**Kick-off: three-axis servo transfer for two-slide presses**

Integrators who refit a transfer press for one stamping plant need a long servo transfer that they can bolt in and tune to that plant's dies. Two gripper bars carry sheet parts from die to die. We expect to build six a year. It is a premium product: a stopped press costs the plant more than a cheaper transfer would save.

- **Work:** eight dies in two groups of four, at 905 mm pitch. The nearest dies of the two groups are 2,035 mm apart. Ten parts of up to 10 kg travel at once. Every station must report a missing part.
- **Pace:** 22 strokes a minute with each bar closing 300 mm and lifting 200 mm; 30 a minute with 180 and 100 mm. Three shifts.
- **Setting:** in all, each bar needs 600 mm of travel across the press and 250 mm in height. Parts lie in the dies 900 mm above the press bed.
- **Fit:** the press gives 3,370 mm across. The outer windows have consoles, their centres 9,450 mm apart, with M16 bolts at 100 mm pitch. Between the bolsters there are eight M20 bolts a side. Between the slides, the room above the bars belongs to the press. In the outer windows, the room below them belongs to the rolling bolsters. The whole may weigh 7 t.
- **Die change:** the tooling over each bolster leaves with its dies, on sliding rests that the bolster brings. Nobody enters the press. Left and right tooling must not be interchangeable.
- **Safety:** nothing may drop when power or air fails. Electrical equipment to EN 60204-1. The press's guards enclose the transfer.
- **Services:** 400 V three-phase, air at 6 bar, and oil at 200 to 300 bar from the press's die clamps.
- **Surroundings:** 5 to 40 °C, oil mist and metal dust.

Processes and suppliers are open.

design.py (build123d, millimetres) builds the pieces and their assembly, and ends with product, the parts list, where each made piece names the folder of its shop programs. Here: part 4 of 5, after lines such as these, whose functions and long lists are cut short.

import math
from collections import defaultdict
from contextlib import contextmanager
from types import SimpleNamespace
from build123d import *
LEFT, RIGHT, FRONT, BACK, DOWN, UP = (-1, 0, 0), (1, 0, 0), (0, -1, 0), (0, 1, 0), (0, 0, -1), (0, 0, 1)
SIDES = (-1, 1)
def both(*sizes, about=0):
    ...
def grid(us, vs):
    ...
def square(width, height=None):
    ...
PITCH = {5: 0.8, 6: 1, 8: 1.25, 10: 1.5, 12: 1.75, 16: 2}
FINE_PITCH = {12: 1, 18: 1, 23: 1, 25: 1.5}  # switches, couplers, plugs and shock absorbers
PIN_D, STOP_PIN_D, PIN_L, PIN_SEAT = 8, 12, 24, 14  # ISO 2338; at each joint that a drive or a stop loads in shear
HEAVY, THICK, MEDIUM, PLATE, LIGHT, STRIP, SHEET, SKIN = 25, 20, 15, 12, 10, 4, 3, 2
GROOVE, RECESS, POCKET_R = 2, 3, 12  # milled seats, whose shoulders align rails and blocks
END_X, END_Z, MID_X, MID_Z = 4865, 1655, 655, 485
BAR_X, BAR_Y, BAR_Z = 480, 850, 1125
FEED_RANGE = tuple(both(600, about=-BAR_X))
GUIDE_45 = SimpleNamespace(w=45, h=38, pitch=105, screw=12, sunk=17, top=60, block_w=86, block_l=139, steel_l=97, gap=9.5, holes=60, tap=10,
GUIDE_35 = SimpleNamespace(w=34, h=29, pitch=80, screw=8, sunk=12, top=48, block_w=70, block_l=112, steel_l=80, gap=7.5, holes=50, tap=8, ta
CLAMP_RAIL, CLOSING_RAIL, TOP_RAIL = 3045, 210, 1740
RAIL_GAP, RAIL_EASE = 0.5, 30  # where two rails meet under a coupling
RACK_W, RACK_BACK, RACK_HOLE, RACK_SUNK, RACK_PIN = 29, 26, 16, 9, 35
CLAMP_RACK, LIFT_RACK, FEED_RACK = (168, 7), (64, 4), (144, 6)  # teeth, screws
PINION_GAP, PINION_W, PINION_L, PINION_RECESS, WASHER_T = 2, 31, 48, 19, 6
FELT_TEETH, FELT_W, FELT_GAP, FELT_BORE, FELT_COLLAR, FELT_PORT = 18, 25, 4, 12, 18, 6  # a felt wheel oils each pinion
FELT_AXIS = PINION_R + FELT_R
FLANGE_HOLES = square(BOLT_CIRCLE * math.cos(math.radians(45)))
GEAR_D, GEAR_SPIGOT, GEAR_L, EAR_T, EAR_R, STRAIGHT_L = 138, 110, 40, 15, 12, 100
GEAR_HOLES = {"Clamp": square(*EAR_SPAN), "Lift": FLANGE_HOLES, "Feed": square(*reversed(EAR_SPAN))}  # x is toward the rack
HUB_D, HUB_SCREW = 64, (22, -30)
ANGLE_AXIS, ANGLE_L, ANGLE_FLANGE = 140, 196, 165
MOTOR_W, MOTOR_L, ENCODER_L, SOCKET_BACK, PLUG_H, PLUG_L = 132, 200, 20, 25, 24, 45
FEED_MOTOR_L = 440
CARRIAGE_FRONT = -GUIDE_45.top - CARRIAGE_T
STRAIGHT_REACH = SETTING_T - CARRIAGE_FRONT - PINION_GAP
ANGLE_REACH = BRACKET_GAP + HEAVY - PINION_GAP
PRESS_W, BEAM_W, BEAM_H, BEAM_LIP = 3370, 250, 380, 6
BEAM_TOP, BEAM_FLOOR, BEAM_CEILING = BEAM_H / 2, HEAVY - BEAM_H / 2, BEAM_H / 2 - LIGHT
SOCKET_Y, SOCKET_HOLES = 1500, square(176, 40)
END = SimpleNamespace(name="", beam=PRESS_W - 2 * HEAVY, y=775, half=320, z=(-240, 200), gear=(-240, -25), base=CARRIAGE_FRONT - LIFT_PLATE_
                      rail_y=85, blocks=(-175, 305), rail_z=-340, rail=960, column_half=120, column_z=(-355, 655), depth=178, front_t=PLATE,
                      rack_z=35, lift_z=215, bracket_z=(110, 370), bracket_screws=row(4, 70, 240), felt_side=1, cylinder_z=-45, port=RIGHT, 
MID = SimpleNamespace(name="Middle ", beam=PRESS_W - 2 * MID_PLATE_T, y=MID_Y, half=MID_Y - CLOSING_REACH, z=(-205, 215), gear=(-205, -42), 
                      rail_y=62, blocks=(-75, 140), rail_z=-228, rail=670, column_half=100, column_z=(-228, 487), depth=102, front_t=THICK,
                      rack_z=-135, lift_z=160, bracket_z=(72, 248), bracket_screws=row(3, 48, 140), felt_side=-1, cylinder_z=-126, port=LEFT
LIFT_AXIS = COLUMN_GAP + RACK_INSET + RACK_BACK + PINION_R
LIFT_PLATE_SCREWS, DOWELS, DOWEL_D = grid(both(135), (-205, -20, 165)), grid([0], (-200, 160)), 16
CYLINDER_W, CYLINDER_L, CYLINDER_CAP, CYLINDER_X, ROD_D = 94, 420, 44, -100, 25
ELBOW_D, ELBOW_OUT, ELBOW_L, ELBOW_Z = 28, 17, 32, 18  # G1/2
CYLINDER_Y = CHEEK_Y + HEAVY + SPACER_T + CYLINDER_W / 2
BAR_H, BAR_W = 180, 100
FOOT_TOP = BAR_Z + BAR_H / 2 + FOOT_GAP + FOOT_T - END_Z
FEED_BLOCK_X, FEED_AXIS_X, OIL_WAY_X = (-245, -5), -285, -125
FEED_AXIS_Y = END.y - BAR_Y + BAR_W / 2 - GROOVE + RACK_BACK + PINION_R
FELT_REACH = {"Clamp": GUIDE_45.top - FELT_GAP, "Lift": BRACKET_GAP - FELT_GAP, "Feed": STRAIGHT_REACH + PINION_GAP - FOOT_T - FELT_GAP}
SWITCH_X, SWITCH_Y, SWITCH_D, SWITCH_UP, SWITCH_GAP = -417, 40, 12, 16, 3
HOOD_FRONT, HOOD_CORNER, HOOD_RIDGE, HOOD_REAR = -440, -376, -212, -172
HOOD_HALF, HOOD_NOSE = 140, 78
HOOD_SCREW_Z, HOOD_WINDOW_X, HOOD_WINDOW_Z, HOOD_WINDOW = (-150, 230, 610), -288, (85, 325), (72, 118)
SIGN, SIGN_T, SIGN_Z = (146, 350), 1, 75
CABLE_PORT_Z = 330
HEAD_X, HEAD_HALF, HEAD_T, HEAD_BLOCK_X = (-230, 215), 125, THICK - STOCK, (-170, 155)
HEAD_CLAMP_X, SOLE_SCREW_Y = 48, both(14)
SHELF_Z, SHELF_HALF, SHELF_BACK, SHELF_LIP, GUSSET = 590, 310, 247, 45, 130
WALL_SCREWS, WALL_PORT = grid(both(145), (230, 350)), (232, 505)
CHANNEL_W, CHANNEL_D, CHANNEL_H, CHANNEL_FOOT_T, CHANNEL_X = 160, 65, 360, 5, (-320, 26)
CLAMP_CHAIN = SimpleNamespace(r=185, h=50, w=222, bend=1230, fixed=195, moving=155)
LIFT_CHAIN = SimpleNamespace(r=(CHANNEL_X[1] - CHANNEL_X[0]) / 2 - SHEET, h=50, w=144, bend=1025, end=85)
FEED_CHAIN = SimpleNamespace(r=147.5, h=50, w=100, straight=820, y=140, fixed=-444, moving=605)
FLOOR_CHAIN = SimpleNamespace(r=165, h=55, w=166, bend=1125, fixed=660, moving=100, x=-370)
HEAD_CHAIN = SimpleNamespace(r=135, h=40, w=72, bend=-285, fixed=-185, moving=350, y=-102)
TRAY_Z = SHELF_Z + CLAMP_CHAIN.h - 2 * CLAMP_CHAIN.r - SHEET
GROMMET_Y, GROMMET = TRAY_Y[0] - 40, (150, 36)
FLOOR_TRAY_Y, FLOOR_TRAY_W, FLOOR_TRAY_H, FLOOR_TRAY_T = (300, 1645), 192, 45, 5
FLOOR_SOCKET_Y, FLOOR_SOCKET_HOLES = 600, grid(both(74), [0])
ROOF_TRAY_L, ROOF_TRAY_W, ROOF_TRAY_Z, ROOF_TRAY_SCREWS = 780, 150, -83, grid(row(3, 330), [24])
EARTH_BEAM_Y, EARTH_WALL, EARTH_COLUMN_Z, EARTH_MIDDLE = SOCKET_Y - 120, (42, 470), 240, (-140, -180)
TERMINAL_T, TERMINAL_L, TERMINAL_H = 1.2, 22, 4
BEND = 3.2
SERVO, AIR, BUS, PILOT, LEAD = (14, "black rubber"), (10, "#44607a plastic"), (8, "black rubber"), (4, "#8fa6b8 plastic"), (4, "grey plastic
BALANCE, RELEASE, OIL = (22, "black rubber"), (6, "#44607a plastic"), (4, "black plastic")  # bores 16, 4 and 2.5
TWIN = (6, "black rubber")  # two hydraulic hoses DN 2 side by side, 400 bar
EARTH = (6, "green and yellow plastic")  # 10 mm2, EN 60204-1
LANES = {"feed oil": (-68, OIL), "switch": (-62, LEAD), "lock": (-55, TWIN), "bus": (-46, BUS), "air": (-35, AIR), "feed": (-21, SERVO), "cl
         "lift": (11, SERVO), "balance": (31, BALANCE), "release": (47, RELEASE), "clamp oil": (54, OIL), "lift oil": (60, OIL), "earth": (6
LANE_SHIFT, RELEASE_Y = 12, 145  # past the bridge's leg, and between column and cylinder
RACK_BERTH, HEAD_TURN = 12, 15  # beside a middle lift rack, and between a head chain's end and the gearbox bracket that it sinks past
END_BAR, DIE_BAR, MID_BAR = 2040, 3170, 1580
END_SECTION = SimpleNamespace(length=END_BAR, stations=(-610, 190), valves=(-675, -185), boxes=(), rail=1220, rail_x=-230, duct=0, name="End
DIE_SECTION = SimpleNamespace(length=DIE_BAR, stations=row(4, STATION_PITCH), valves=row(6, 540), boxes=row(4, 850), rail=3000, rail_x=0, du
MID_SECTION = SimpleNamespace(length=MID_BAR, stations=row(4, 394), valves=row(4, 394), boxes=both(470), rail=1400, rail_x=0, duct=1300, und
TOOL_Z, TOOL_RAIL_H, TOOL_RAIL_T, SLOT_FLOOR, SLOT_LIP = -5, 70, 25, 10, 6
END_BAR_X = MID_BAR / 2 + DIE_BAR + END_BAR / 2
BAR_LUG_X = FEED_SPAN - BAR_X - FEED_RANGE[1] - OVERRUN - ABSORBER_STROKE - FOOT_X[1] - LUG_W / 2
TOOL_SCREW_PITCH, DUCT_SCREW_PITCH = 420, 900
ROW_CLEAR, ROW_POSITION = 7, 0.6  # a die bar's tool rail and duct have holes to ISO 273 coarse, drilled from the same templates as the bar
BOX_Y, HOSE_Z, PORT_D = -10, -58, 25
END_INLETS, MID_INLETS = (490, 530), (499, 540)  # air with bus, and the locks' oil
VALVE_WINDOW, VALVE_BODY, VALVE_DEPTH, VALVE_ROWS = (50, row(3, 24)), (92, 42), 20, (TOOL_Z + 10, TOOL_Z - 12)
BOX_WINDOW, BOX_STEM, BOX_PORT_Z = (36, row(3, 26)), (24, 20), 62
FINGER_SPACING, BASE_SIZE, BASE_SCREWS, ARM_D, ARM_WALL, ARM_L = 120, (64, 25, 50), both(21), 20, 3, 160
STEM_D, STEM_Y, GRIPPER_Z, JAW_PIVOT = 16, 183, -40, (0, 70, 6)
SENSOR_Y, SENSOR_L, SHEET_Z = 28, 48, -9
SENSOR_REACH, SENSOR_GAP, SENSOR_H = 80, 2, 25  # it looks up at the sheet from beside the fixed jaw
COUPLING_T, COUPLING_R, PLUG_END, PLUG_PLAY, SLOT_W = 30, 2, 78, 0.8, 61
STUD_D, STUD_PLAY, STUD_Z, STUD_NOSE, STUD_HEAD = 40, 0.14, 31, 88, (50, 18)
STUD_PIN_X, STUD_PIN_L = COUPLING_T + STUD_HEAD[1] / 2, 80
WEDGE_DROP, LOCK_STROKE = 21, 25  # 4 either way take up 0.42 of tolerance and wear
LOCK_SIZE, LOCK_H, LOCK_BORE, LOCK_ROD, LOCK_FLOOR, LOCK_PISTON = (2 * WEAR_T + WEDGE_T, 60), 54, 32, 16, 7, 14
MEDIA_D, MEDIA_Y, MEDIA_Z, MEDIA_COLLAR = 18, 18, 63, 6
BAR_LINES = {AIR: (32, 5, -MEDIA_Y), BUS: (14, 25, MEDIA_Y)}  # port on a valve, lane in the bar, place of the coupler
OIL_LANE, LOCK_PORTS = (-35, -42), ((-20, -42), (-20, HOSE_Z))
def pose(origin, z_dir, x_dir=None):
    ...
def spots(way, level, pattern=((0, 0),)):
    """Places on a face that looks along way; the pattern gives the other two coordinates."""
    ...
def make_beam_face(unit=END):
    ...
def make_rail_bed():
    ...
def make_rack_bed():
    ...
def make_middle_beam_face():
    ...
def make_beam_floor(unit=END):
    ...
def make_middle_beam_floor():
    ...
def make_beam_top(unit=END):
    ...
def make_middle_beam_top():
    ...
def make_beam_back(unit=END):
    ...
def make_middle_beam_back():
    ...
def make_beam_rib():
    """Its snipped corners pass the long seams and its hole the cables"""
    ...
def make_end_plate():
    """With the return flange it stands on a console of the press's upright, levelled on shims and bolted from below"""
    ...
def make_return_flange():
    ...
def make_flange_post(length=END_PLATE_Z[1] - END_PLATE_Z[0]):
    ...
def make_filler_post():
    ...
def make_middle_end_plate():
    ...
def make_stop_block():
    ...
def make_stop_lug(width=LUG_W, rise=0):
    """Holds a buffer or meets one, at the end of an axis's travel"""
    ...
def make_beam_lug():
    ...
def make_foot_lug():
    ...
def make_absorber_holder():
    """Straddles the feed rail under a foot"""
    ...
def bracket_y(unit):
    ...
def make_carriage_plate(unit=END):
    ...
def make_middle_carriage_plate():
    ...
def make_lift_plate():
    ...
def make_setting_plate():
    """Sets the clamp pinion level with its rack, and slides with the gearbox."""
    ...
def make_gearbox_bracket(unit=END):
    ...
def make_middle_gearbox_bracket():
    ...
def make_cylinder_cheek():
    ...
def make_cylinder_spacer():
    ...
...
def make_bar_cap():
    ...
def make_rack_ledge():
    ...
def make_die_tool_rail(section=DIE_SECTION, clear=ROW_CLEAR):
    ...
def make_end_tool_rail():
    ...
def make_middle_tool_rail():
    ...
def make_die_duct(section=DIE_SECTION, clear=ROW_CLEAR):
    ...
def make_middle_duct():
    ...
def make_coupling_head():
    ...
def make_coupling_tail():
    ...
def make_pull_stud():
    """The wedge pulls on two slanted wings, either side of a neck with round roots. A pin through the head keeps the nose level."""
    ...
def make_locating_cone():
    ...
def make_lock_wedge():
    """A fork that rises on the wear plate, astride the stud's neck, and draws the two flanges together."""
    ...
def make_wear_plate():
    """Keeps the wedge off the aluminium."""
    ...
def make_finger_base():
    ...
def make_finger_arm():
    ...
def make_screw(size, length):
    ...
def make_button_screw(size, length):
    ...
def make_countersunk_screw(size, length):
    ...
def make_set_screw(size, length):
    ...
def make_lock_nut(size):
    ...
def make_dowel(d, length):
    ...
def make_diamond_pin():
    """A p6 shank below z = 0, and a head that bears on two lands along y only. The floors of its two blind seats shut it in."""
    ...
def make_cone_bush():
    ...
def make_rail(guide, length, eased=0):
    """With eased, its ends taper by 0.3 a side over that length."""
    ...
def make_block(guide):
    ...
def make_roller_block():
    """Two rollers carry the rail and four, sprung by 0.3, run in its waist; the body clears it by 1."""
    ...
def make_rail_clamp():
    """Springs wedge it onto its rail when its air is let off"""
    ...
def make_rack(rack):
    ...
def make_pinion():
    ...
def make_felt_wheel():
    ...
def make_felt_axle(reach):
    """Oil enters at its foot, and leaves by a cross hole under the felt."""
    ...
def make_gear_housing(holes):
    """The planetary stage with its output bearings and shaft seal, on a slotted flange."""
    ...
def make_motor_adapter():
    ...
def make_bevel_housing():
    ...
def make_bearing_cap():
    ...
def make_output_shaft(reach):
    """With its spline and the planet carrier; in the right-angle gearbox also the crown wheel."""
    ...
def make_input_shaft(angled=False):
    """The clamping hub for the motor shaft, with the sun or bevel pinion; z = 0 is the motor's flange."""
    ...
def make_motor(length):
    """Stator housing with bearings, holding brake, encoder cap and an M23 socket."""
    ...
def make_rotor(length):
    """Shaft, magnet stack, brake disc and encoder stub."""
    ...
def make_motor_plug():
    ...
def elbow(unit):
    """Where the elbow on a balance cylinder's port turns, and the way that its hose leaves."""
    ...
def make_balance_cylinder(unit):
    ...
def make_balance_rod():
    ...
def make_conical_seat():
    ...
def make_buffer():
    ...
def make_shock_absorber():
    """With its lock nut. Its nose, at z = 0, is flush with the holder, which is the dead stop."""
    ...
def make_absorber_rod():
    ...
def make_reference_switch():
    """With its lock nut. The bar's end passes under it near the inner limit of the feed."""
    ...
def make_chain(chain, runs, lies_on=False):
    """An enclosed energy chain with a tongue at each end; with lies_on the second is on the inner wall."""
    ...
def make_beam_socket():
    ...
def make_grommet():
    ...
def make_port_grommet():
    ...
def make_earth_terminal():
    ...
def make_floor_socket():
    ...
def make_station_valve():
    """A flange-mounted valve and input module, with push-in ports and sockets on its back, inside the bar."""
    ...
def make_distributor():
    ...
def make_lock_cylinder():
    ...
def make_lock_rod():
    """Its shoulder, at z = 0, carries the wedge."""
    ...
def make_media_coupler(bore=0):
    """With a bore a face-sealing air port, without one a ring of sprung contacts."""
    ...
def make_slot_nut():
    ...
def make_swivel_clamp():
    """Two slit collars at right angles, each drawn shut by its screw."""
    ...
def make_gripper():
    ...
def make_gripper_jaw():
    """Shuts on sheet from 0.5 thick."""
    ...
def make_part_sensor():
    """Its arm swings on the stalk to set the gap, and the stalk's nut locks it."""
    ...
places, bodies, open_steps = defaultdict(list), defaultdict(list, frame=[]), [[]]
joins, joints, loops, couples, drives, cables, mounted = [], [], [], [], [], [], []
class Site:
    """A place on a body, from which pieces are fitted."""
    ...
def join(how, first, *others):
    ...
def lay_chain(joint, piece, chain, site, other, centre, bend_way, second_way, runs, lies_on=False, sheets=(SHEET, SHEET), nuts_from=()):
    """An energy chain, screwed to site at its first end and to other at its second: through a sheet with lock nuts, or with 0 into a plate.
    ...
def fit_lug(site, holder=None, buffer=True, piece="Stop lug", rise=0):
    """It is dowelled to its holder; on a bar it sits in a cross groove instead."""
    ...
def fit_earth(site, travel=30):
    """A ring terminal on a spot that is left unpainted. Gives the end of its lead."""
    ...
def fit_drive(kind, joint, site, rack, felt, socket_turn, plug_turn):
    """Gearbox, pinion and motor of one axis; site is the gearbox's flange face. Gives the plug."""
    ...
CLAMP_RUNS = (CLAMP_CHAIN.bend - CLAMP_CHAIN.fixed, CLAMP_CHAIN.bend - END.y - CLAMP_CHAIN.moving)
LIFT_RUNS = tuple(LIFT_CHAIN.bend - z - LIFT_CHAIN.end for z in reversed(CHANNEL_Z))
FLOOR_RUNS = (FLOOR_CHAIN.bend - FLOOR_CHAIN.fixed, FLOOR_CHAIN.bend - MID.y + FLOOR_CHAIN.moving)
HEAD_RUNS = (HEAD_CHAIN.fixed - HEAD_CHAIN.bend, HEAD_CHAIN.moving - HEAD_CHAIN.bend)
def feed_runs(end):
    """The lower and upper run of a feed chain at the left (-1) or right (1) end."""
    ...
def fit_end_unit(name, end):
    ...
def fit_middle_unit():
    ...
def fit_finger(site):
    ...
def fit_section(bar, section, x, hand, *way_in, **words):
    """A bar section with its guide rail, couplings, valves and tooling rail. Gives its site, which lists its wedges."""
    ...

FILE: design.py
def fit_bar(side, supports):
    """The middle and end sections run into their guides. The die bars go in with the ends run back and the wedges drawn; the feed stops follow."""
    name = "front" if side < 0 else "rear"
    bar = Site(f"{name} bar", Pos(BAR_X, side * BAR_Y, BAR_Z) * Rot(0, 0, 90 + 90 * side))
    left, middle, right = (support for support in supports if support.name.startswith(name))
    centre = fit_section(bar, MID_SECTION, 0, 1, MID_BAR)
    ends = [fit_section(bar.at(body=f"{support.name} bar"), END_SECTION, hand * END_BAR_X, hand, END_BAR + 200) for support, hand in ((left, side), (right, -side))]
    dies = []
    for end in ends:
        aside = dict.fromkeys(bodies[end.body] + end.locks, bar.way((end.hand * 200, 0, 0))) | dict.fromkeys(centre.locks, (0, 0, -WEDGE_DROP))
        dies.append(fit_section(bar, DIE_SECTION, end.hand * (MID_BAR + DIE_BAR) / 2, end.hand, STUD_NOSE + 10, (0, 400, 0), aside=aside))
        fit_lug(end.at(pose((end.hand * BAR_LUG_X, 0, BAR_H / 2 - RECESS), UP, BACK)), buffer=False)
    for section in (centre, *dies, *ends):
        for pair in section.fingers:
            hands = [fit_finger(finger) for finger in pair]
            hands[1].fit_all("Part sensor", spots(RIGHT, 23, [(SENSOR_Y, 0)]), 20)
        wire_section(section)

    def feed_joint(support, section, xs, z):
        at = support.column.point((sum(xs) / 2, 0, 0))[0], side * BAR_Y, BAR_Z + z * (BAR_H + GUIDE_35.h) / 2
        return Site(support.column.body, Location()).joint(f"{support.name} feed", "slide", section.body, RIGHT, at, range=FEED_RANGE)

    for support, section in zip((left, right), ends):
        column, runs, feed = support.column, feed_runs(support.end), feed_joint(support, section, FEED_BLOCK_X, 1)
        loops.append({"between": [section.body, bar.body], "at": section.point((section.hand * (COUPLING_T - END_BAR) / 2, 0, STUD_Z)), "axis": RIGHT})
        gear = column.at(Pos(FEED_AXIS_X, -support.side * FEED_AXIS_Y, FOOT_TOP))
        support.feed_plug = fit_drive("Feed", feed, gear, section.rack, column.felt, 90 * support.side, 180)
        middle_of_bend = (FEED_CHAIN.fixed - runs[1], support.side * (BAR_Y - END.y - FEED_CHAIN.y), FOOT_TOP + FEED_CHAIN.h - FEED_CHAIN.r)
        lay_chain(feed, "Left feed chain" if support is left else "Right feed chain", FEED_CHAIN, column.at(body=section.body), column, middle_of_bend, LEFT, UP, runs, True, (SHEET, 0))
        wire_end(support, section, middle_of_bend)
        with column.group(f"{support.name} hood", UP, 1100):
            hood = column.fit("Hood", Location(), LEFT)
            join("weld", hood, column.fit("Hood roof", Location(), UP))
            join("glue", hood, column.fit("Name plate", pose((HOOD_FRONT, 0, SIGN_Z), LEFT), LEFT))
        for way in SIDES:
            column.screw(6, 12, spots((0, way, 0), way * HOOD_HALF, grid([-END.depth - PLATE / 2], HOOD_SCREW_Z)), "Button screw")
    tray = centre.at(Pos(0, -BAR_W / 2, ROOF_TRAY_Z))
    tray.fit("Roof tray", Location(), FRONT)
    tray.screw(6, 12, spots(FRONT, -SHEET, ROOF_TRAY_SCREWS), "Button screw")
    hanger = Site(middle.column.body, Pos(BAR_X, side * (BAR_Y - HEAD_CHAIN.y), BAR_Z))
    feed = feed_joint(middle, centre, HEAD_BLOCK_X, -1)
    lay_chain(feed, "Head chain", HEAD_CHAIN, hanger, bar, (HEAD_CHAIN.bend, 0, ROOF_TRAY_Z - HEAD_CHAIN.r), LEFT, UP, HEAD_RUNS, False, (0, SHEET))
    wire_middle(middle, hanger, centre)


# ---------------------------------------------------------------- cables and hoses

def route(kind, *legs):
    """A cable along the corners that each leg lists after its site; a fourth number is that corner's radius."""
    d, finish = kind
    corners = [(site.body, Vector(site.point(corner[:3])), corner[3] if len(corner) > 3 else BEND * d) for site, *leg in legs for corner in leg]
    ways = [(b[1] - a[1]).normalized() for a, b in zip(corners, corners[1:])]
    points = [(*corners[0][:2], ways[0])]
    for (body, corner, radius), before, after in zip(corners[1:], ways, ways[1:]):
        half = math.radians(before.get_angle(after)) / 2
        bend = [(corner, before)]
        if half > 0.01:
            radius = max(radius, 4 / half)
            crown = corner + (after - before).normalized() * radius * (1 / math.cos(half) - 1)
            bend = [(corner - before * radius * math.tan(half), before), (crown, (before + after).normalized()), (corner + after * radius * math.tan(half), after)]
        points += [(body, point, way) for point, way in bend if (point - points[-1][1]).length > 1]
    points.append((*corners[-1][:2], ways[-1]))
    cables.append({"d": d, "finish": finish, "through": [[body, [round(v, 2) for v in point], [round(v, 4) for v in way]] for body, point, way in points]})


def into(plug, lead=56):
    return plug, (PLUG_L + lead, 0, PLUG_H), (PLUG_L, 0, PLUG_H)


def oil_port(felt, lead=22):
    return felt, (FELT_COLLAR / 2 + lead, 0, FELT_PORT), (FELT_COLLAR / 2, 0, FELT_PORT)


def air_port(car, unit, lead):
    return car.at(Pos(unit.base + CYLINDER_X, CYLINDER_Y, unit.cylinder_z) * elbow(unit)), (0, 0, ELBOW_L + lead), (0, 0, ELBOW_L)


def wire_rail_clamps(car, unit, *legs, z):
    """The legs bring the release hose between column and cylinder at that height."""
    half, seat_x, seat_z = GUIDE_35.block_w / 2, unit.base - 20, sum(unit.blocks) / 2
    route(RELEASE, *legs, (car, (seat_x, RELEASE_Y, z), (seat_x, RELEASE_Y, seat_z), (seat_x, unit.rail_y + half, seat_z)))
    route(RELEASE, (car, (seat_x, unit.rail_y - half, seat_z), (seat_x, half - unit.rail_y, seat_z)))


def coil(kind, x, y, z, way, sense=-1, shift=1):
    """One turn of slack in a line that runs along x. It hangs down, or with sense 1 stands up, and comes out beside itself."""
    r, pitch = BEND * kind[0], shift * (kind[0] + 1)
    turns = [(1, 0), (1, 2), (-1, 2), (-1, 0)]
    return [(x + way * u * (r + 0.5), y + pitch * k / 3, z + sense * v * (r + 0.5)) for k, (u, v) in enumerate(turns)]


def valve_port(x, y, z):
    """Out of a station valve's back and into the lane at y."""
    return [(x, VALVE_DEPTH - BAR_W / 2, z), (x, y, z)]


def lock_port(section, side, y, z):
    """From the oil's lane to the back of the lock cylinder at that end."""
    back = side * (section.length / 2 - COUPLING_T - LOCK_SIZE[0])
    return [(back - side * 55, *OIL_LANE) if z > HOSE_Z else (back - side * 55, y, z), (back - side * 15, y, z), (back, y, z)]


def wire_end(support, section, feed_bend):
    side, beam, car = support.side, support.beam, support.car
    column = car.at(body=support.column.body)
    level, low = SHELF_Z + CLAMP_CHAIN.h / 2, TRAY_Z + SHEET + CLAMP_CHAIN.h / 2
    port_y, port_z = WALL_PORT
    lanes = {name: BEAM_W / 2 + lane - LANE_SHIFT for name, (lane, _) in LANES.items()}

    def trunk(name):
        x, start, r = lanes[name], lanes[name] + LANE_SHIFT, (level - low) / 2
        return ((beam, (start, side * SOCKET_Y, -BEAM_TOP), (start, side * SOCKET_Y, 0), (start, side * GROMMET_Y, 0), (start, side * GROMMET_Y, low), (x, side * (CLAMP_CHAIN.bend + r), low, r)),
                (car, (x, side * (CLAMP_CHAIN.bend + r - END.y), level, r)))

    def arch(y, z, start=0):
        r = LIFT_CHAIN.r - LIFT_CHAIN.h / 2
        rise, fall = sum(CHANNEL_X) / 2 + r, sum(CHANNEL_X) / 2 - r
        return (car, (rise, y, level + start), (rise, y, LIFT_CHAIN.bend + r, r)), (column, (fall, y, LIFT_CHAIN.bend + r, r), (fall, y, z))

    def over_arch(name, y, z=CABLE_PORT_Z - 25):
        return (*trunk(name), (car, (lanes[name], side * y, level)), *arch(side * y, z))

    def under_hood(name, y, down):
        """Over the arch at y, out of the column, and down its front to the foot."""
        x = -END.depth - PLATE - 42 + y
        return (*over_arch(name, y), (support.column, (x, side * y, CABLE_PORT_Z - 25), (x, side * down, CABLE_PORT_Z - 65), (x, side * down, upper)))

    def under_shelf(name, y, z):
        return (*trunk(name), (car, (lanes[name], 0, level), (lanes[name], 0, z), (lanes[name], y, z)))

    hand, r, upper = section.hand, FEED_CHAIN.r - FEED_CHAIN.h / 2, FOOT_TOP + FEED_CHAIN.h / 2
    route(SERVO, *under_shelf("lift", 6 - port_y, port_z + 19), (car, (CARRIAGE_FRONT + 25, 6 - port_y, port_z + 19)), into(support.lift_plug, 45))
    route(SERVO, *under_shelf("clamp", END.gear[0], port_z - 16), (car, (-152, END.gear[0], port_z - 16)), into(support.clamp_plug, MOTOR_L - 16))
    x, z = END.base + CYLINDER_X + CYLINDER_W / 2 + ELBOW_OUT, port_z - 20
    route(BALANCE, *under_shelf("balance", port_y, z - 13), (car, (x, port_y, z)), air_port(car, END, 300))
    wire_rail_clamps(car, END, *under_shelf("release", port_y - 10, port_z + 15), (car, (END.base - 20, port_y - 10, port_z + 15)), z=400)
    x, y, z = FELT_PORT - GUIDE_45.top, END.gear[0] + FELT_AXIS + FELT_COLLAR / 2 + 35, port_z + 45
    route(OIL, *under_shelf("clamp oil", y, z), (car, (x, y, z)), oil_port(support.clamp_felt, 35))
    x, y, z = END.base - LIFT_AXIS, bracket_y(END) + HEAVY / 2 + FELT_PORT, port_z + 4
    route(OIL, *under_shelf("lift oil", 25 - port_y, z), (car, (END.base, 25 - port_y, z), (x, y, z)), oil_port(support.lift_felt))
    route(OIL, *over_arch("feed oil", 48, upper + 150), (support.column, (OIL_WAY_X, -side * FEED_AXIS_Y, upper)), oil_port(support.column.felt, OIL_WAY_X - FEED_AXIS_X - FELT_AXIS - FELT_COLLAR / 2))
    y = side * (MOTOR_W / 2 + PLUG_H - FEED_AXIS_Y)
    route(SERVO, *over_arch("feed", -24, CABLE_PORT_Z), (support.column, (FEED_AXIS_X, y, CABLE_PORT_Z)), (support.feed_plug, (PLUG_L, 0, PLUG_H)))
    y, z = BAR_Y - END.y + SWITCH_Y, FOOT_TOP + SWITCH_UP
    route(LEAD, *under_hood("switch", 26, y), (support.column, (SWITCH_X, side * y, z + 16), (SWITCH_X, side * y, z)))
    y, z, x = EARTH_WALL[0] * side, EARTH_WALL[1] + 70, CARRIAGE_FRONT + LIGHT
    on_beam = fit_earth(beam.at(pose((BEAM_W / 2, side * EARTH_BEAM_Y, -BEAM_TOP), DOWN, (0, side, 0))))
    on_carriage, onward = (fit_earth(car.at(pose((x, way * y, EARTH_WALL[1]), RIGHT, UP)), 400) for way in (1, -1))
    on_column = fit_earth(support.column.at(pose((-END.depth - PLATE, -y, EARTH_COLUMN_Z), LEFT, UP)))
    route(EARTH, (beam, (BEAM_W / 2, side * (SOCKET_Y - 29), -BEAM_TOP - TERMINAL_H)), on_beam)
    route(EARTH, *trunk("earth"), (car, (lanes["earth"], y, level), (lanes["earth"], y, z + 25), (x + TERMINAL_H, y, z + 25)), on_carriage)
    route(EARTH, onward, (car, (x + TERMINAL_H, -y, z), (30, -y, z), (30, -y, level)), *arch(-y, CABLE_PORT_Z, 80),
          (support.column, (-END.depth - PLATE - TERMINAL_H, -y, CABLE_PORT_Z)), on_column)
    valve, lower, (media, oil) = max(END_SECTION.valves), upper - 2 * r + END_Z - BAR_Z, END_INLETS
    for kind, name, y, shift, inlet in ((AIR, "air", -8, -12, media - 5), (BUS, "bus", 4, 0, media + 5), (TWIN, "lock", 16, 9, oil)):
        chain_y, down, front = feed_bend[1] + side * (15 + shift), 90 + shift, FEED_CHAIN.fixed + 42
        if kind is TWIN:
            onward = [(hand * inlet, OIL_LANE[0], HOSE_Z), (hand * (inlet - 100), *OIL_LANE), *lock_port(END_SECTION, -hand, *LOCK_PORTS[0])]
        else:
            port, lane, _ = BAR_LINES[kind]
            beside = lane + kind[0] + 1
            onward = [(hand * inlet, -20 - shift, HOSE_Z), (hand * (inlet - 260 - 12 * shift), beside, VALVE_ROWS[0]),
                      *coil(kind, hand * (valve + 200), beside, VALVE_ROWS[0], -hand, shift=-1), *valve_port(hand * (valve + port), lane, VALVE_ROWS[0])[::-1]]
        route(kind, *under_hood(name, y, down),
              (support.column, (front - shift, side * down, upper), (front - shift, chain_y, upper), (feed_bend[0] - r, chain_y, upper, r)),
              (support.column.at(body=section.body), (feed_bend[0] - r, chain_y, upper - 2 * r, r)),
              (section, (hand * inlet, FEED_CHAIN.y - 15 - shift, lower), *onward))


def wire_middle(support, hanger, section):
    side, beam, car = support.side, support.beam, support.car
    level, low = MID.z[0] + FLOOR_CHAIN.h / 2, FLOOR_TRAY_T + FLOOR_CHAIN.h / 2 - MID_Z

    def trunk(lane):
        x, r = FLOOR_CHAIN.x + lane, (level - low) / 2
        return (beam, (x, side * (FLOOR_SOCKET_Y + 20), low), (x, side * (FLOOR_CHAIN.bend + r), low, r)), (car, (x, side * (FLOOR_CHAIN.bend + r - MID.y), level, r))

    def round_front(lane, x, y, climb=30):
        rise = -side * (FLOOR_CHAIN.moving + 94 + 0.8 * lane)
        return (*trunk(lane), (car, (FLOOR_CHAIN.x + lane, rise, level), (x, rise, level + 10), (x, y, level + climb)))

    def over_chain(lane, y, z):
        x, rise = FLOOR_CHAIN.x + lane, -side * (FLOOR_CHAIN.moving + 130 - lane)
        return (*trunk(lane), (car, (x, rise, level), (x, rise, z), (x, y, z)))

    route(SERVO, *round_front(28 * side - 2, -555, MID.gear[0] - MOTOR_W / 2 - PLUG_H), into(support.clamp_plug, 129))
    route(SERVO, *round_front(12 * side - 2, -675, bracket_y(MID) - HEAVY / 2 - ANGLE_AXIS), into(support.lift_plug, 63))
    legs = round_front(-10, -560, 170, 70) if side > 0 else (*trunk(62), (car, (FLOOR_CHAIN.x + 62, FLOOR_CHAIN.moving + 30, level)))
    route(BALANCE, *legs, air_port(car, MID, 75 if side > 0 else 32))
    wire_rail_clamps(car, MID, *over_chain(36, RELEASE_Y, -116), z=-116)
    x, y, z = FELT_PORT - GUIDE_45.top, -MID.column_half - 14, MID.z[0] - LIGHT - OIL[0]
    beside = -MID.column_half - RACK_W - RACK_BERTH  # under the tow arm, where the lift rack passes it
    route(OIL, *over_chain(47, y, -140), (car, (-250, y, -140), (-250, y, z), (-215, beside, z), (-135, beside, z), (x, y, z), (x, y + 13, z + 68)), oil_port(support.clamp_felt))
    x, y = MID.base - LIFT_AXIS, -MID.column_half - 22
    route(OIL, *over_chain(42, y, -124), (car, (x, y, -124), (x, y, 30)), oil_port(support.lift_felt, 28))
    y, z = EARTH_MIDDLE
    earth = fit_earth(car.at(pose((CARRIAGE_FRONT, y, z), LEFT, UP)))
    route(EARTH, *over_chain(29, y, z + 47), (car, (CARRIAGE_FRONT - TERMINAL_H, y, z + 47)), earth)
    r, upper = HEAD_CHAIN.r - HEAD_CHAIN.h / 2, ROOF_TRAY_Z - HEAD_CHAIN.h / 2
    lower, inward = upper - 2 * r, -side
    crest = BAR_Z + lower - 110 - MID_Z

    def bow(lane, y):
        """A free bow from the carriage to the column, long enough for the whole lift."""
        x = -512 - y
        return (*round_front(lane, x, -side * y, 0), (car, (x - 140, -side * y, level, 100)), (car.at(body=support.column.body), (x - 140, -side * y, crest + y, 100)))

    valve, (media, oil) = MID_SECTION.valves[-2], MID_INLETS
    for kind, lane, shift, inlet in ((AIR, -63, -7, media - 5), (BUS, -52, 7, media + 5), (TWIN, -43, 20, oil)):
        x, y = HEAD_CHAIN.fixed + HEAD_TURN + 0.7 * shift, side * shift
        bow_y = side * (MID.y - BAR_Y + HEAD_CHAIN.y - shift)
        if kind is TWIN:
            onward = [(inward * inlet, *LOCK_PORTS[1]), *lock_port(MID_SECTION, inward, *LOCK_PORTS[1])]
        else:
            far = 29 + shift * 0.8
            onward = [(inward * inlet, far, HOSE_Z - 2), (inward * (valve + 140), far, HOSE_Z - 2), *valve_port(inward * (valve + 29 - shift), far, VALVE_ROWS[1])[::-1]]
        route(kind, *bow(lane, shift),
              (hanger, (x, bow_y, lower - 110 + shift), (x, bow_y, lower), (x, y, lower), (HEAD_CHAIN.bend - r, y, lower, r)),
              (hanger.at(body=section.body), (HEAD_CHAIN.bend - r, y, upper, r), (inlet - 75, y, upper), (inlet, y, HOSE_Z)), (section, *onward))
    x, y, z = -MID.depth - MID.front_t - 20, inward * (MID.column_half + 20), MID.column_z[1] + THICK + 20
    route(PILOT, *bow(-72, -18), (support.column, (x, side * 18, crest - 18), (x, y, crest - 18), (x, y, z), (HEAD_CLAMP_X, 0, z),
                                     (HEAD_CLAMP_X, side * (BAR_Y - MID.y - GUIDE_35.block_w / 2), z)))


def wire_section(site):
    section, hand = site.section, site.hand
    valves, ends = sorted(hand * x for x in section.valves), [-hand] if section is END_SECTION else SIDES
    high, low = VALVE_ROWS
    for kind, (port, lane, coupler_y) in BAR_LINES.items():
        beside = lane + kind[0] + 1
        for start, end in zip(valves, valves[1:]):
            route(kind, (site, *valve_port(start + port, lane, high), *coil(kind, (start + end) / 2, lane, high, 1), *valve_port(end - port, beside, high)[::-1]))
        for side in ends:
            valve, back, top = valves[-(side > 0)], side * (section.length / 2 - COUPLING_T - MEDIA_COLLAR), high + 2 * BEND * kind[0] + 1
            route(kind, (site, *valve_port(valve + side * port, lane, high), (valve + side * port, lane, top), *coil(kind, valve + side * 68, lane, top, side, shift=-1),
                         (valve + side * 82, lane - kind[0] - 1, top), (back - side * 22, coupler_y, MEDIA_Z), (back, coupler_y, MEDIA_Z)))
    for side in SIDES if section.boxes else ():
        first, (far, near) = min(x for x in valves if x > 0), both((BUS[0] + 1) / 2, about=BOX_Y + 2)
        start = [*valve_port(side * first, near, high), (side * first, near, BOX_PORT_Z)]
        for box in [x for x in section.boxes if x > 0]:
            route(BUS, (site, *start, *coil(BUS, side * (box - 75), near, BOX_PORT_Z, side, shift=-1), (side * (box - BOX_STEM[0] / 2), far, BOX_PORT_Z)))
            start = [(side * (box + BOX_STEM[0] / 2), near, BOX_PORT_Z)]
    grip_y, grip_z = BAR_W / 2 + TOOL_RAIL_T + STEM_Y, TOOL_Z + GRIPPER_Z
    for station in section.stations:  # these lines slide through their open grommet
        x, valve = hand * station, hand * min(section.valves, key=lambda v: abs(v - station))
        for kind, dx, dz, finger in ((PILOT, -5, 0, -1), (PILOT, 5, 0, 1), (LEAD, 0, -5, 0)):
            start = [*valve_port(valve + dx, -14, low + dz), (x + dx, -14, HOSE_Z + dz), (x + dx, 80, HOSE_Z + dz)]
            gripper = (x + finger * FINGER_SPACING / 2, grip_y - 20, grip_z)
            sensor = (x + FINGER_SPACING / 2 + 23 + SENSOR_L, grip_y + SENSOR_Y + SENSOR_REACH - 6, grip_z + SHEET_Z - SENSOR_H + 2)
            end_x, end_y, end_z = gripper if finger else sensor
            route(kind, (site, *start, (x + (finger or 1.1) * FINGER_SPACING / 2, 125, end_z), (end_x, grip_y - 50, end_z), (end_x, end_y, end_z)))
    for side in () if section is DIE_SECTION else ends:  # the lock's switches
        valve, back = valves[-(side > 0)], side * (section.length / 2 - COUPLING_T - LOCK_SIZE[0])
        route(LEAD, (site, *valve_port(valve + side * 14, -15, low), *coil(LEAD, valve + side * 65, -15, low, side), (back - side * 30, -10, low), (back - side * 10, -10, -28), (back, -10, -28)))
    if section is MID_SECTION:
        y, z = OIL_LANE
        route(TWIN, (site, *lock_port(section, -1, *LOCK_PORTS[0])[::-1], *coil(TWIN, 0, y, z, 1, sense=1), *lock_port(section, 1, *LOCK_PORTS[0])))


def build():
    supports = fit_end_unit("left", -1) + fit_middle_unit() + fit_end_unit("right", 1)
    for side in SIDES:
        fit_bar(side, supports)


def copies(piece, shape):
    return [place * shape for place in places[piece]]


# ---------------------------------------------------------------- materials and bought units

S355, S235, DC01, ALLOY = "structural steel S355", "mild steel S235", "steel DC01", "alloy steel 42CrMo4"
AL_PLATE, AL_PROFILE, AL_CAST = "aluminium 6061-T6", "aluminium 6063-T6", "aluminium A356"
HARD, GEAR_STEEL, WEAR_STEEL = "bearing steel 100Cr6", "case-hardening steel 16MnCr5", "wear steel 450 HB"
RED, GREY, BLUE, MAGENTA, CYAN, WHITE, BLACK = (f"{colour} paint" for colour in ("#96201c", "#a3b5bd", "#2f7fdc", "#b81ed2", "#45d2dc", "#f2f5fa", "#26262a"))
GEAR_BLUE, GEAR_GREY, MOTOR_BLACK, DARK_STEEL = "#1414dc paint", "#c3c6cc paint", "#35373a paint", "blackened steel"
BAR_GREY, ANODISED, CHAIN_BLACK = "#a6b9c4 paint", "#a6b9c4 anodised aluminium", "#28282c plastic"
SCREWS = {"Screw": "ISO4762", "Button screw": "ISO7380", "Countersunk screw": "ISO10642"}
BEDDING = "steel-filled epoxy casting resin for machine seats"
RAIL_GUIDE_45, RAIL_GUIDE_35 = (f"profile rail guide size {size}, rail cut to length, preloaded ball blocks with double wipers and lubricant reservoirs" for size in (45, 35))
ROLLER_GUIDE = "track roller guide size 35, rail cut to length with eased ends, blocks on sprung, needle-borne rollers"
RACK_SET = "rack and pinion set, module 3, 32 teeth, hardened and ground, quality 6, splined hub"
CLAMP_GEARBOX = "planetary gearbox size 140, 10:1, 3 arcmin, 450 Nm"
LIFT_GEARBOX = "right-angle planetary gearbox size 140, 16:1, 3 arcmin, 600 Nm"
FEED_GEARBOX = "planetary gearbox size 140, 5:1, 3 arcmin, 600 Nm"
SERVO_MOTOR = "servo motor 400 V, 15 Nm, 35 Nm peak, 4000 rpm, 24 V brake 22 Nm, multi-turn encoder, IP65"
FEED_MOTOR = "servo motor 400 V, 27 Nm, 60 Nm peak, 3000 rpm, 24 V brake 32 Nm, multi-turn encoder, IP65"
FELT = "felt lubricating pinion, module 3, 18 teeth, on a hollow axle"
BALANCER = "air cylinder, bore 80, stroke 340, 10 bar, with G1/2 elbow and silencer"
ABSORBER = "hydraulic emergency shock absorber M25x1.5, stroke 25, 400 J"
LOCK = "hydraulic block cylinder, bore 32, rod 16, stroke 25, double acting, 350 bar, with check valve and position switches"
GRIPPER = "sheet metal gripper: air cylinder, bore 32, with toggle jaw, spring closed, 400 N"
TOOL_POINT = Pos(0, BAR_W / 2 + TOOL_RAIL_T + STEM_Y + JAW_PIVOT[1] + 40, TOOL_Z + GRIPPER_Z)
# Before they are coated, dowelled pieces are screwed together and aligned. Their pin holes are then reamed through the first into its mate,
# and the two are marked as a set. Clamp and lift racks guide the reamer into their beams and columns likewise.
REAMED_THROUGH = {"Rack ledge": ["End bar left", "End bar right"],
                  "Coupling head": ["End bar left", "End bar right", "Middle bar"], "Coupling tail": ["Die bar left", "Die bar right"],
                  "Lift plate": ["Carriage plate", "Gearbox bracket"], "Middle carriage plate": ["Middle gearbox bracket"],
                  "Foot cheek": ["Column side", "Column rack side"], "Foot plate left": ["Foot cheek"], "Foot plate right": ["Foot cheek"]}
TOOL_ROW, DUCT_ROW = spread(DIE_SECTION.rail, TOOL_SCREW_PITCH), spread(DIE_SECTION.duct, DUCT_SCREW_PITCH)


def made(folder, material, finish):
    return {"folder": folder, "material": material, "finish": finish}


def bought(*facts):
    return dict(zip(("bought", "material", "finish", "grams", "threads"), facts))


def threads(size, spots, depth, male=False, pitches=PITCH):
    return [{"male": male, "d": size, "pitch": pitches[size], "from": list(spot.position), "to": list((spot * Pos(0, 0, -depth)).position)} for spot in spots]


def fine_stem(size, spots, length):
    return threads(size, spots, length, True, FINE_PITCH)


def block_threads(guide):
    return threads(guide.tap, spots(UP, guide.top, square(guide.holes)), guide.tap_depth)


def template_row(xs, y, z):
    return [{"at": [x, y, z], "position": ROW_POSITION} for x in xs]


def move(seconds, **axes):
    """One move of the cycle. The controller runs the three supports of each bar in step."""
    names = {"clamp": ["front left clamp", "rear left clamp"], "lift": ["front left lift", "rear left lift"], "feed": ["front left feed", "rear left feed"],
             "jaws": [joint["name"] for joint in joints if joint["name"].startswith("jaw")]}
    return {"move": {name: value for axis, value in axes.items() for name in names[axis]}, "seconds": seconds}


if __name__ == "__main__":
    build()
    assembly = Compound(children=[
        *copies("Beam face", make_beam_face()),  # Beam face
        *copies("Beam floor", make_beam_floor()),  # Beam floor
        *copies("Beam top", make_beam_top()),  # Beam top
        *copies("Beam back", make_beam_back()),  # Beam back
        *copies("Beam rib", make_beam_rib()),  # Beam rib
        *copies("End plate", make_end_plate()),  # End plate
        *copies("Return flange", make_return_flange()),  # Return flange
        *copies("Flange post", make_flange_post()),  # Flange post
        *copies("Filler post", make_filler_post()),  # Filler post
        *copies("Middle beam face", make_middle_beam_face()),  # Middle beam face
        *copies("Middle beam floor", make_middle_beam_floor()),  # Middle beam floor

        *copies("Middle beam top", make_middle_beam_top()),  # Middle beam top
        *copies("Middle beam back", make_middle_beam_back()),  # Middle beam back
        *copies("Column back", make_column_back()),  # Column back
        *copies("Column side", make_column_side()),  # Column side
        *copies("Column rack side", make_column_rack_side()),  # Column rack side
        *copies("Column front", make_column_front()),  # Column front
        *copies("Column lid", make_column_lid()),  # Column lid
        *copies("Balance arm", make_balance_arm()),  # Balance arm
        *copies("Foot plate left", make_foot_plate_left()),  # Foot plate left
        *copies("Foot plate right", make_foot_plate_right()),  # Foot plate right
        *copies("Foot cheek", make_foot_cheek()),  # Foot cheek
        *copies("Middle column back", make_middle_column_back()),  # Middle column back
        *copies("Middle column side", make_middle_column_side()),  # Middle column side
        *copies("Middle column rack side", make_middle_column_rack_side()),  # Middle column rack side
        *copies("Middle column front", make_middle_column_front()),  # Middle column front
        *copies("Column head left", make_column_head_left()),  # Column head left
        *copies("Column head right", make_column_head_right()),  # Column head right
        *copies("Column sole", make_column_sole()),  # Column sole
        *copies("Chain arm", make_chain_arm()),  # Chain arm
        *copies("Middle end plate", make_middle_end_plate()),  # Middle end plate
        *copies("Stop block", make_stop_block()),  # Stop block
        *copies("Stop lug", make_stop_lug()),  # Stop lug
        *copies("Foot lug", make_foot_lug()),  # Foot lug
        *copies("Beam lug", make_beam_lug()),  # Beam lug
        *copies("Absorber holder", make_absorber_holder()),  # Absorber holder
        *copies("Carriage plate", make_carriage_plate()),  # Carriage plate
        *copies("Lift plate", make_lift_plate()),  # Lift plate
        *copies("Setting plate", make_setting_plate()),  # Setting plate
        *copies("Gearbox bracket", make_gearbox_bracket()),  # Gearbox bracket
        *copies("Cylinder cheek", make_cylinder_cheek()),  # Cylinder cheek
        *copies("Tow arm", make_tow_arm()),  # Tow arm
        *copies("Middle carriage plate", make_middle_carriage_plate()),  # Middle carriage plate
        *copies("Middle gearbox bracket", make_middle_gearbox_bracket()),  # Middle gearbox bracket
        *copies("Middle setting plate", make_setting_plate()),  # Middle setting plate
        *copies("Middle cylinder cheek", make_cylinder_cheek()),  # Middle cylinder cheek
        *copies("Foot wing", make_foot_wing()),  # Foot wing
        *copies("Shelf wall", make_shelf_wall()),  # Shelf wall
        *copies("Shelf", make_shelf()),  # Shelf
        *copies("Shelf gusset", make_shelf_gusset()),  # Shelf gusset
        *copies("Bridge", make_bridge()),  # Bridge
        *copies("Bridge portal", make_bridge_portal()),  # Bridge portal
        *copies("Chain channel", make_chain_channel()),  # Chain channel
        *copies("Channel foot", make_channel_foot()),  # Channel foot
        *copies("Beam tray", make_beam_tray()),  # Beam tray
        *copies("Tray stand", make_tray_stand()),  # Tray stand
        *copies("Floor tray", make_floor_tray()),  # Floor tray
        *copies("Feed tray", make_feed_tray()),  # Feed tray
        *copies("Tray arm", make_tray_arm()),  # Tray arm
        *copies("Roof tray", make_roof_tray()),  # Roof tray
        *copies("Hood", make_hood()),  # Hood
        *copies("Hood roof", make_hood_roof()),  # Hood roof
        *copies("End bar left", make_end_bar_left()),  # End bar left
        *copies("End bar right", make_end_bar_right()),  # End bar right
        *copies("Die bar left", make_die_bar_left()),  # Die bar left
        *copies("Die bar right", make_die_bar_right()),  # Die bar right
        *copies("Middle bar", make_middle_bar()),  # Middle bar
        *copies("Die tool rail", make_die_tool_rail()),  # Die tool rail
        *copies("End tool rail", make_end_tool_rail()),  # End tool rail
        *copies("Middle tool rail", make_middle_tool_rail()),  # Middle tool rail
        *copies("Die duct", make_die_duct()),  # Die duct
        *copies("Middle duct", make_middle_duct()),  # Middle duct
        *copies("Rack ledge", make_rack_ledge()),  # Rack ledge
        *copies("Bar cap", make_bar_cap()),  # Bar cap
        *copies("Coupling head", make_coupling_head()),  # Coupling head
        *copies("Coupling tail", make_coupling_tail()),  # Coupling tail
        *copies("Finger base", make_finger_base()),  # Finger base
        *copies("Finger arm", make_finger_arm()),  # Finger arm
        *copies("Cylinder spacer", make_cylinder_spacer()),  # Cylinder spacer
        *copies("Name plate", make_name_plate()),  # Name plate
        *copies("Pull stud", make_pull_stud()),  # Pull stud
        *copies("Locating cone", make_locating_cone()),  # Locating cone
        *copies("Lock wedge", make_lock_wedge()),  # Lock wedge
        *copies("Wear plate", make_wear_plate()),  # Wear plate
        *copies("Pinion washer", make_pinion_washer()),  # Pinion washer
        *copies("Rod collar", make_rod_collar()),  # Rod collar
        *copies("Rail bed", make_rail_bed()),  # Rail bed
        *copies("Rack bed", make_rack_bed()),  # Rack bed
        *copies("Clamp rail", make_rail(GUIDE_45, CLAMP_RAIL)),  # Clamp rail
        *copies("Closing rail", make_rail(GUIDE_45, CLOSING_RAIL)),  # Closing rail
        *copies("Clamp block", make_block(GUIDE_45)),  # Clamp block
        *copies("Lift rail", make_rail(GUIDE_35, END.rail)),  # Lift rail
        *copies("Middle lift rail", make_rail(GUIDE_35, MID.rail)),  # Middle lift rail
        *copies("Feed rail", make_rail(GUIDE_35, TOP_RAIL)),  # Feed rail
        *copies("Die bar rail", make_rail(GUIDE_35, DIE_SECTION.under_rail, RAIL_EASE)),  # Die bar rail
        *copies("Middle bar rail", make_rail(GUIDE_35, MID_SECTION.under_rail, RAIL_EASE)),  # Middle bar rail
        *copies("Guide block", make_block(GUIDE_35)),  # Guide block
        *copies("Roller block", make_roller_block()),  # Roller block
        *copies("Rail clamp", make_rail_clamp()),  # Rail clamp
        *copies("Clamp rack", make_rack(CLAMP_RACK)),  # Clamp rack
        *copies("Lift rack", make_rack(LIFT_RACK)),  # Lift rack
        *copies("Feed rack", make_rack(FEED_RACK)),  # Feed rack
        *copies("Pinion", make_pinion()),  # Pinion
        *copies("Felt wheel", make_felt_wheel()),  # Felt wheel
        *copies("Clamp felt axle", make_felt_axle(FELT_REACH["Clamp"])),  # Clamp felt axle
        *copies("Lift felt axle", make_felt_axle(FELT_REACH["Lift"])),  # Lift felt axle
        *copies("Feed felt axle", make_felt_axle(FELT_REACH["Feed"])),  # Feed felt axle
        *copies("Clamp gear housing", make_gear_housing(GEAR_HOLES["Clamp"])),  # Clamp gear housing
        *copies("Clamp motor adapter", make_motor_adapter()),  # Clamp motor adapter
        *copies("Clamp output shaft", make_output_shaft(STRAIGHT_REACH)),  # Clamp output shaft
        *copies("Clamp input shaft", make_input_shaft()),  # Clamp input shaft
        *copies("Lift gear housing", make_gear_housing(GEAR_HOLES["Lift"])),  # Lift gear housing
        *copies("Lift bevel housing", make_bevel_housing()),  # Lift bevel housing
        *copies("Lift bearing cap", make_bearing_cap()),  # Lift bearing cap
        *copies("Lift output shaft", make_output_shaft(ANGLE_REACH)),  # Lift output shaft
        *copies("Lift input shaft", make_input_shaft(angled=True)),  # Lift input shaft
        *copies("Feed gear housing", make_gear_housing(GEAR_HOLES["Feed"])),  # Feed gear housing
        *copies("Feed motor adapter", make_motor_adapter()),  # Feed motor adapter
        *copies("Feed output shaft", make_output_shaft(STRAIGHT_REACH)),  # Feed output shaft
        *copies("Feed input shaft", make_input_shaft()),  # Feed input shaft
        *copies("Servo motor", make_motor(MOTOR_L)),  # Servo motor
        *copies("Servo rotor", make_rotor(MOTOR_L)),  # Servo rotor
        *copies("Feed motor", make_motor(FEED_MOTOR_L)),  # Feed motor
        *copies("Feed rotor", make_rotor(FEED_MOTOR_L)),  # Feed rotor
        *copies("Motor plug", make_motor_plug()),  # Motor plug
        *copies("Balance cylinder", make_balance_cylinder(END)),  # Balance cylinder
        *copies("Middle balance cylinder", make_balance_cylinder(MID)),  # Middle balance cylinder
        *copies("Balance rod", make_balance_rod()),  # Balance rod
        *copies("Conical seat", make_conical_seat()),  # Conical seat
        *copies("Buffer", make_buffer()),  # Buffer
        *copies("Shock absorber", make_shock_absorber()),  # Shock absorber
        *copies("Absorber rod", make_absorber_rod()),  # Absorber rod
        *copies("Reference switch", make_reference_switch()),  # Reference switch
        *copies("Clamp chain", make_chain(CLAMP_CHAIN, CLAMP_RUNS, lies_on=True)),  # Clamp chain
        *copies("Lift chain", make_chain(LIFT_CHAIN, LIFT_RUNS)),  # Lift chain
        *copies("Left feed chain", make_chain(FEED_CHAIN, feed_runs(-1), lies_on=True)),  # Left feed chain
        *copies("Right feed chain", make_chain(FEED_CHAIN, feed_runs(1), lies_on=True)),  # Right feed chain
        *copies("Floor chain", make_chain(FLOOR_CHAIN, FLOOR_RUNS, lies_on=True)),  # Floor chain
        *copies("Head chain", make_chain(HEAD_CHAIN, HEAD_RUNS)),  # Head chain
        *copies("Beam socket", make_beam_socket()),  # Beam socket
        *copies("Grommet", make_grommet()),  # Grommet
        *copies("Port grommet", make_port_grommet()),  # Port grommet
        *copies("Earth terminal", make_earth_terminal()),  # Earth terminal
        *copies("Floor socket", make_floor_socket()),  # Floor socket
        *copies("Station valve", make_station_valve()),  # Station valve
        *copies("Distributor", make_distributor()),  # Distributor
        *copies("Lock cylinder", make_lock_cylinder()),  # Lock cylinder
        *copies("Lock rod", make_lock_rod()),  # Lock rod
        *copies("Media coupler", make_media_coupler(bore=6)),  # Media coupler
        *copies("Bus coupler", make_media_coupler()),  # Bus coupler
        *copies("Cone bush", make_cone_bush()),  # Cone bush
        *copies("Slot nut", make_slot_nut()),  # Slot nut
        *copies("Swivel clamp", make_swivel_clamp()),  # Swivel clamp
        *copies("Gripper", make_gripper()),  # Gripper
        *copies("Gripper jaw", make_gripper_jaw()),  # Gripper jaw
        *copies("Part sensor", make_part_sensor()),  # Part sensor
        *copies("Dowel", make_dowel(DOWEL_D, 50)),  # Dowel
        *copies("Pin", make_dowel(PIN_D, PIN_L)),  # Pin
        *copies("Diamond pin", make_diamond_pin()),  # Diamond pin
        *copies("Stop pin", make_dowel(STOP_PIN_D, PIN_L)),  # Stop pin
        *copies("Stud pin", make_dowel(PIN_D, STUD_PIN_L)),  # Stud pin
        *copies("Lock nut M5", make_lock_nut(5)),  # Lock nut M5
        *copies("Lock nut M6", make_lock_nut(6)),  # Lock nut M6
        *copies("Set screw", make_set_screw(8, 16)),  # Set screw
        *copies("Code plug", make_set_screw(10, 10)),  # Code plug
        *copies("Screw M6x10", make_screw(6, 10)),  # Screw M6x10
        *copies("Screw M6x12", make_screw(6, 12)),  # Screw M6x12
        *copies("Screw M6x20", make_screw(6, 20)),  # Screw M6x20
        *copies("Screw M6x25", make_screw(6, 25)),  # Screw M6x25
        *copies("Screw M6x55", make_screw(6, 55)),  # Screw M6x55
        *copies("Screw M8x12", make_screw(8, 12)),  # Screw M8x12
        *copies("Screw M8x20", make_screw(8, 20)),  # Screw M8x20
        *copies("Screw M8x25", make_screw(8, 25)),  # Screw M8x25
        *copies("Screw M8x30", make_screw(8, 30)),  # Screw M8x30
        *copies("Screw M8x35", make_screw(8, 35)),  # Screw M8x35
        *copies("Screw M8x40", make_screw(8, 40)),  # Screw M8x40
        *copies("Screw M8x80", make_screw(8, 80)),  # Screw M8x80
        *copies("Screw M10x30", make_screw(10, 30)),  # Screw M10x30
        *copies("Screw M10x35", make_screw(10, 35)),  # Screw M10x35
        *copies("Screw M10x40", make_screw(10, 40)),  # Screw M10x40
        *copies("Screw M10x45", make_screw(10, 45)),  # Screw M10x45
        *copies("Screw M10x55", make_screw(10, 55)),  # Screw M10x55
        *copies("Screw M12x30", make_screw(12, 30)),  # Screw M12x30
        *copies("Screw M12x40", make_screw(12, 40)),  # Screw M12x40
        *copies("Screw M12x80", make_screw(12, 80)),  # Screw M12x80
        *copies("Button screw M5x10", make_button_screw(5, 10)),  # Button screw M5x10
        *copies("Button screw M5x12", make_button_screw(5, 12)),  # Button screw M5x12
        *copies("Button screw M5x16", make_button_screw(5, 16)),  # Button screw M5x16
        *copies("Button screw M6x12", make_button_screw(6, 12)),  # Button screw M6x12
        *copies("Countersunk screw M6x20", make_countersunk_screw(6, 20)),  # Countersunk screw M6x20
        *copies("Button screw M6x20", make_button_screw(6, 20)),  # Button screw M6x20
        *copies("Button screw M8x30", make_button_screw(8, 30)),  # Button screw M8x30
        *copies("Countersunk screw M6x30", make_countersunk_screw(6, 30)),  # Countersunk screw M6x30
        *copies("Countersunk screw M10x30", make_countersunk_screw(10, 30)),  # Countersunk screw M10x30
        *copies("Countersunk screw M12x35", make_countersunk_screw(12, 35)),  # Countersunk screw M12x35
    ])

    product = {
        "name": "Three-axis servo press transfer",
        "yearly": 6,
        "pieces": {
            "Beam face": made("beam_face", S355, RED),
            "Beam floor": made("beam_floor", S355, RED),
            "Beam top": made("beam_top", S355, RED),
            "Beam back": made("beam_back", S355, RED),
            "Beam rib": made("beam_rib", S355, RED),
            "End plate": made("end_plate", S355, RED),
            "Return flange": made("return_flange", S355, RED),
            "Flange post": made("flange_post", S355, RED),
            "Filler post": made("filler_post", S355, RED),
            "Middle beam face": made("middle_beam_face", S355, RED),
            "Middle beam floor": made("middle_beam_floor", S355, RED),
            "Middle beam top": made("middle_beam_top", S355, RED),
            "Middle beam back": made("middle_beam_back", S355, RED),
            "Column back": made("column_back", S355, RED),
            "Column side": made("column_side", S355, RED),
            "Column rack side": made("column_rack_side", S355, RED),
            "Column front": made("column_front", S355, RED),
            "Column lid": made("column_lid", S355, RED),
            "Balance arm": made("balance_arm", S355, RED),
            "Foot plate left": made("foot_plate_left", S355, RED),
            "Foot plate right": made("foot_plate_right", S355, RED),
            "Foot cheek": made("foot_cheek", S355, RED),
            "Middle column back": made("middle_column_back", S355, RED),
            "Middle column side": made("middle_column_side", S355, RED),
            "Middle column rack side": made("middle_column_rack_side", S355, RED),
            "Middle column front": made("middle_column_front", S355, RED),
            "Column head left": made("column_head_left", S355, RED),
            "Column head right": made("column_head_right", S355, RED),
            "Column sole": made("column_sole", S355, RED),
            "Chain arm": made("chain_arm", S355, RED),
            "Middle end plate": made("middle_end_plate", S355, GREY),
            "Stop block": made("stop_block", S355, GREY),
            "Stop lug": made("stop_lug", S355, GREY),
            "Foot lug": made("foot_lug", S355, GREY),
            "Beam lug": made("beam_lug", S355, GREY),
            "Absorber holder": made("absorber_holder", S355, GREY),
            "Carriage plate": made("carriage_plate", S355, GREY),
            "Lift plate": made("lift_plate", S355, GREY),
            "Setting plate": made("setting_plate", S355, GREY),
            "Gearbox bracket": made("gearbox_bracket", S355, GREY),
            "Cylinder cheek": made("cylinder_cheek", S355, GREY),
            "Tow arm": made("tow_arm", S355, BLACK),
            "Middle carriage plate": made("middle_carriage_plate", S355, BLUE),
            "Middle gearbox bracket": made("middle_gearbox_bracket", S355, MAGENTA),
            "Middle setting plate": made("setting_plate", S355, MAGENTA),
            "Middle cylinder cheek": made("cylinder_cheek", S355, CYAN),
            "Foot wing": made("foot_wing", S235, RED),
            "Shelf wall": made("shelf_wall", S235, GREY),
            "Shelf": made("shelf", S235, GREY),
            "Shelf gusset": made("shelf_gusset", S235, GREY),
            "Bridge": made("bridge", S235, GREY),
            "Bridge portal": made("bridge_portal", S235, GREY),
            "Chain channel": made("chain_channel", S235, GREY),
            "Channel foot": made("channel_foot", S235, GREY),
            "Beam tray": made("beam_tray", S235, GREY),
            "Tray stand": made("tray_stand", S235, GREY),
            "Floor tray": made("floor_tray", S235, GREY),
            "Feed tray": made("feed_tray", S235, GREY),
            "Tray arm": made("tray_arm", AL_PLATE, ANODISED),
            "Roof tray": made("roof_tray", S235, GREY),
            "Hood": made("hood", DC01, GREY),
            "Hood roof": made("hood_roof", DC01, GREY),
            "End bar left": made("end_bar_left", AL_PROFILE, BAR_GREY),
            "End bar right": made("end_bar_right", AL_PROFILE, BAR_GREY),
            "Die bar left": made("die_bar_left", AL_PROFILE, BAR_GREY),
            "Die bar right": made("die_bar_right", AL_PROFILE, BAR_GREY),
            "Middle bar": made("middle_bar", AL_PROFILE, BAR_GREY),
            "Die tool rail": made("die_tool_rail", AL_PROFILE, ANODISED),
            "End tool rail": made("end_tool_rail", AL_PROFILE, ANODISED),
            "Middle tool rail": made("middle_tool_rail", AL_PROFILE, ANODISED),
            "Die duct": made("die_duct", AL_PROFILE, ANODISED),
            "Middle duct": made("middle_duct", AL_PROFILE, ANODISED),
            "Rack ledge": made("rack_ledge", AL_PLATE, ANODISED),
            "Bar cap": made("bar_cap", S355, BAR_GREY),
            "Coupling head": made("coupling_head", AL_PLATE, ANODISED),
            "Coupling tail": made("coupling_tail", AL_PLATE, ANODISED),
            "Finger base": made("finger_base", AL_PLATE, ANODISED),
            "Finger arm": made("finger_arm", AL_PLATE, ANODISED),
            "Cylinder spacer": made("cylinder_spacer", AL_PLATE, ANODISED),
            "Name plate": made("name_plate", AL_PLATE, WHITE),
            "Pull stud": made("pull_stud", ALLOY, "steel"),
            "Locating cone": made("locating_cone", ALLOY, "steel"),
            "Lock wedge": made("lock_wedge", ALLOY, "steel"),
            "Wear plate": made("wear_plate", WEAR_STEEL, "steel"),
            "Pinion washer": made("pinion_washer", ALLOY, "blackened steel"),
            "Rod collar": made("rod_collar", ALLOY, "blackened steel"),
            "Rail bed": bought(BEDDING, "resin", "dark grey resin", 1060),
            "Rack bed": bought(BEDDING, "resin", "dark grey resin", 150),
            "Clamp rail": bought(RAIL_GUIDE_45, HARD, "steel", 31700),
            "Closing rail": bought(RAIL_GUIDE_45, HARD, "steel", 2190),
            "Clamp block": bought(RAIL_GUIDE_45, HARD, DARK_STEEL, 2100, block_threads(GUIDE_45)),
            "Lift rail": bought(RAIL_GUIDE_35, HARD, "steel", 6050),
            "Middle lift rail": bought(RAIL_GUIDE_35, HARD, "steel", 4220),
            "Feed rail": bought(RAIL_GUIDE_35, HARD, "steel", 11100),
            "Die bar rail": bought(ROLLER_GUIDE, HARD, "steel", 10080),
            "Middle bar rail": bought(ROLLER_GUIDE, HARD, "steel", 9950),
            "Guide block": bought(RAIL_GUIDE_35, HARD, DARK_STEEL, 1140, block_threads(GUIDE_35)),
            "Roller block": bought(ROLLER_GUIDE, HARD, DARK_STEEL, 1600, block_threads(GUIDE_35)),
            "Rail clamp": bought("rail clamping element size 35, spring applied, air released at 4 bar, holds 2000 N", "steel C45", "nickel", 1500, block_threads(GUIDE_35)),
            "Clamp rack": bought(RACK_SET, "steel C45", "steel", 9200),
            "Lift rack": bought(RACK_SET, "steel C45", "steel", 3450),
            "Feed rack": bought(RACK_SET, "steel C45", "blackened steel", 7850),
            "Pinion": bought(RACK_SET, GEAR_STEEL, "steel", 1550),
            "Felt wheel": bought(FELT, "felt", "#c9b98f plastic", 25),
            **{f"{kind} felt axle": bought(FELT, "steel C45", "zinc steel", 2 * reach - 25, threads(8, spots(UP, 0), 11, male=True)) for kind, reach in FELT_REACH.items()},
            "Clamp gear housing": bought(CLAMP_GEARBOX, GEAR_STEEL, GEAR_BLUE, 4400),
            "Clamp motor adapter": bought(CLAMP_GEARBOX, AL_CAST, GEAR_GREY, 2000, threads(10, spots(UP, STRAIGHT_L, FLANGE_HOLES), 22)),
            "Clamp output shaft": bought(CLAMP_GEARBOX, GEAR_STEEL, "steel", 2500, threads(12, spots(DOWN, PINION_RECESS + 1 - STRAIGHT_REACH), 26)),
            "Clamp input shaft": bought(CLAMP_GEARBOX, GEAR_STEEL, "steel", 1100, threads(6, spots(BACK, -1, [HUB_SCREW]), 20)),
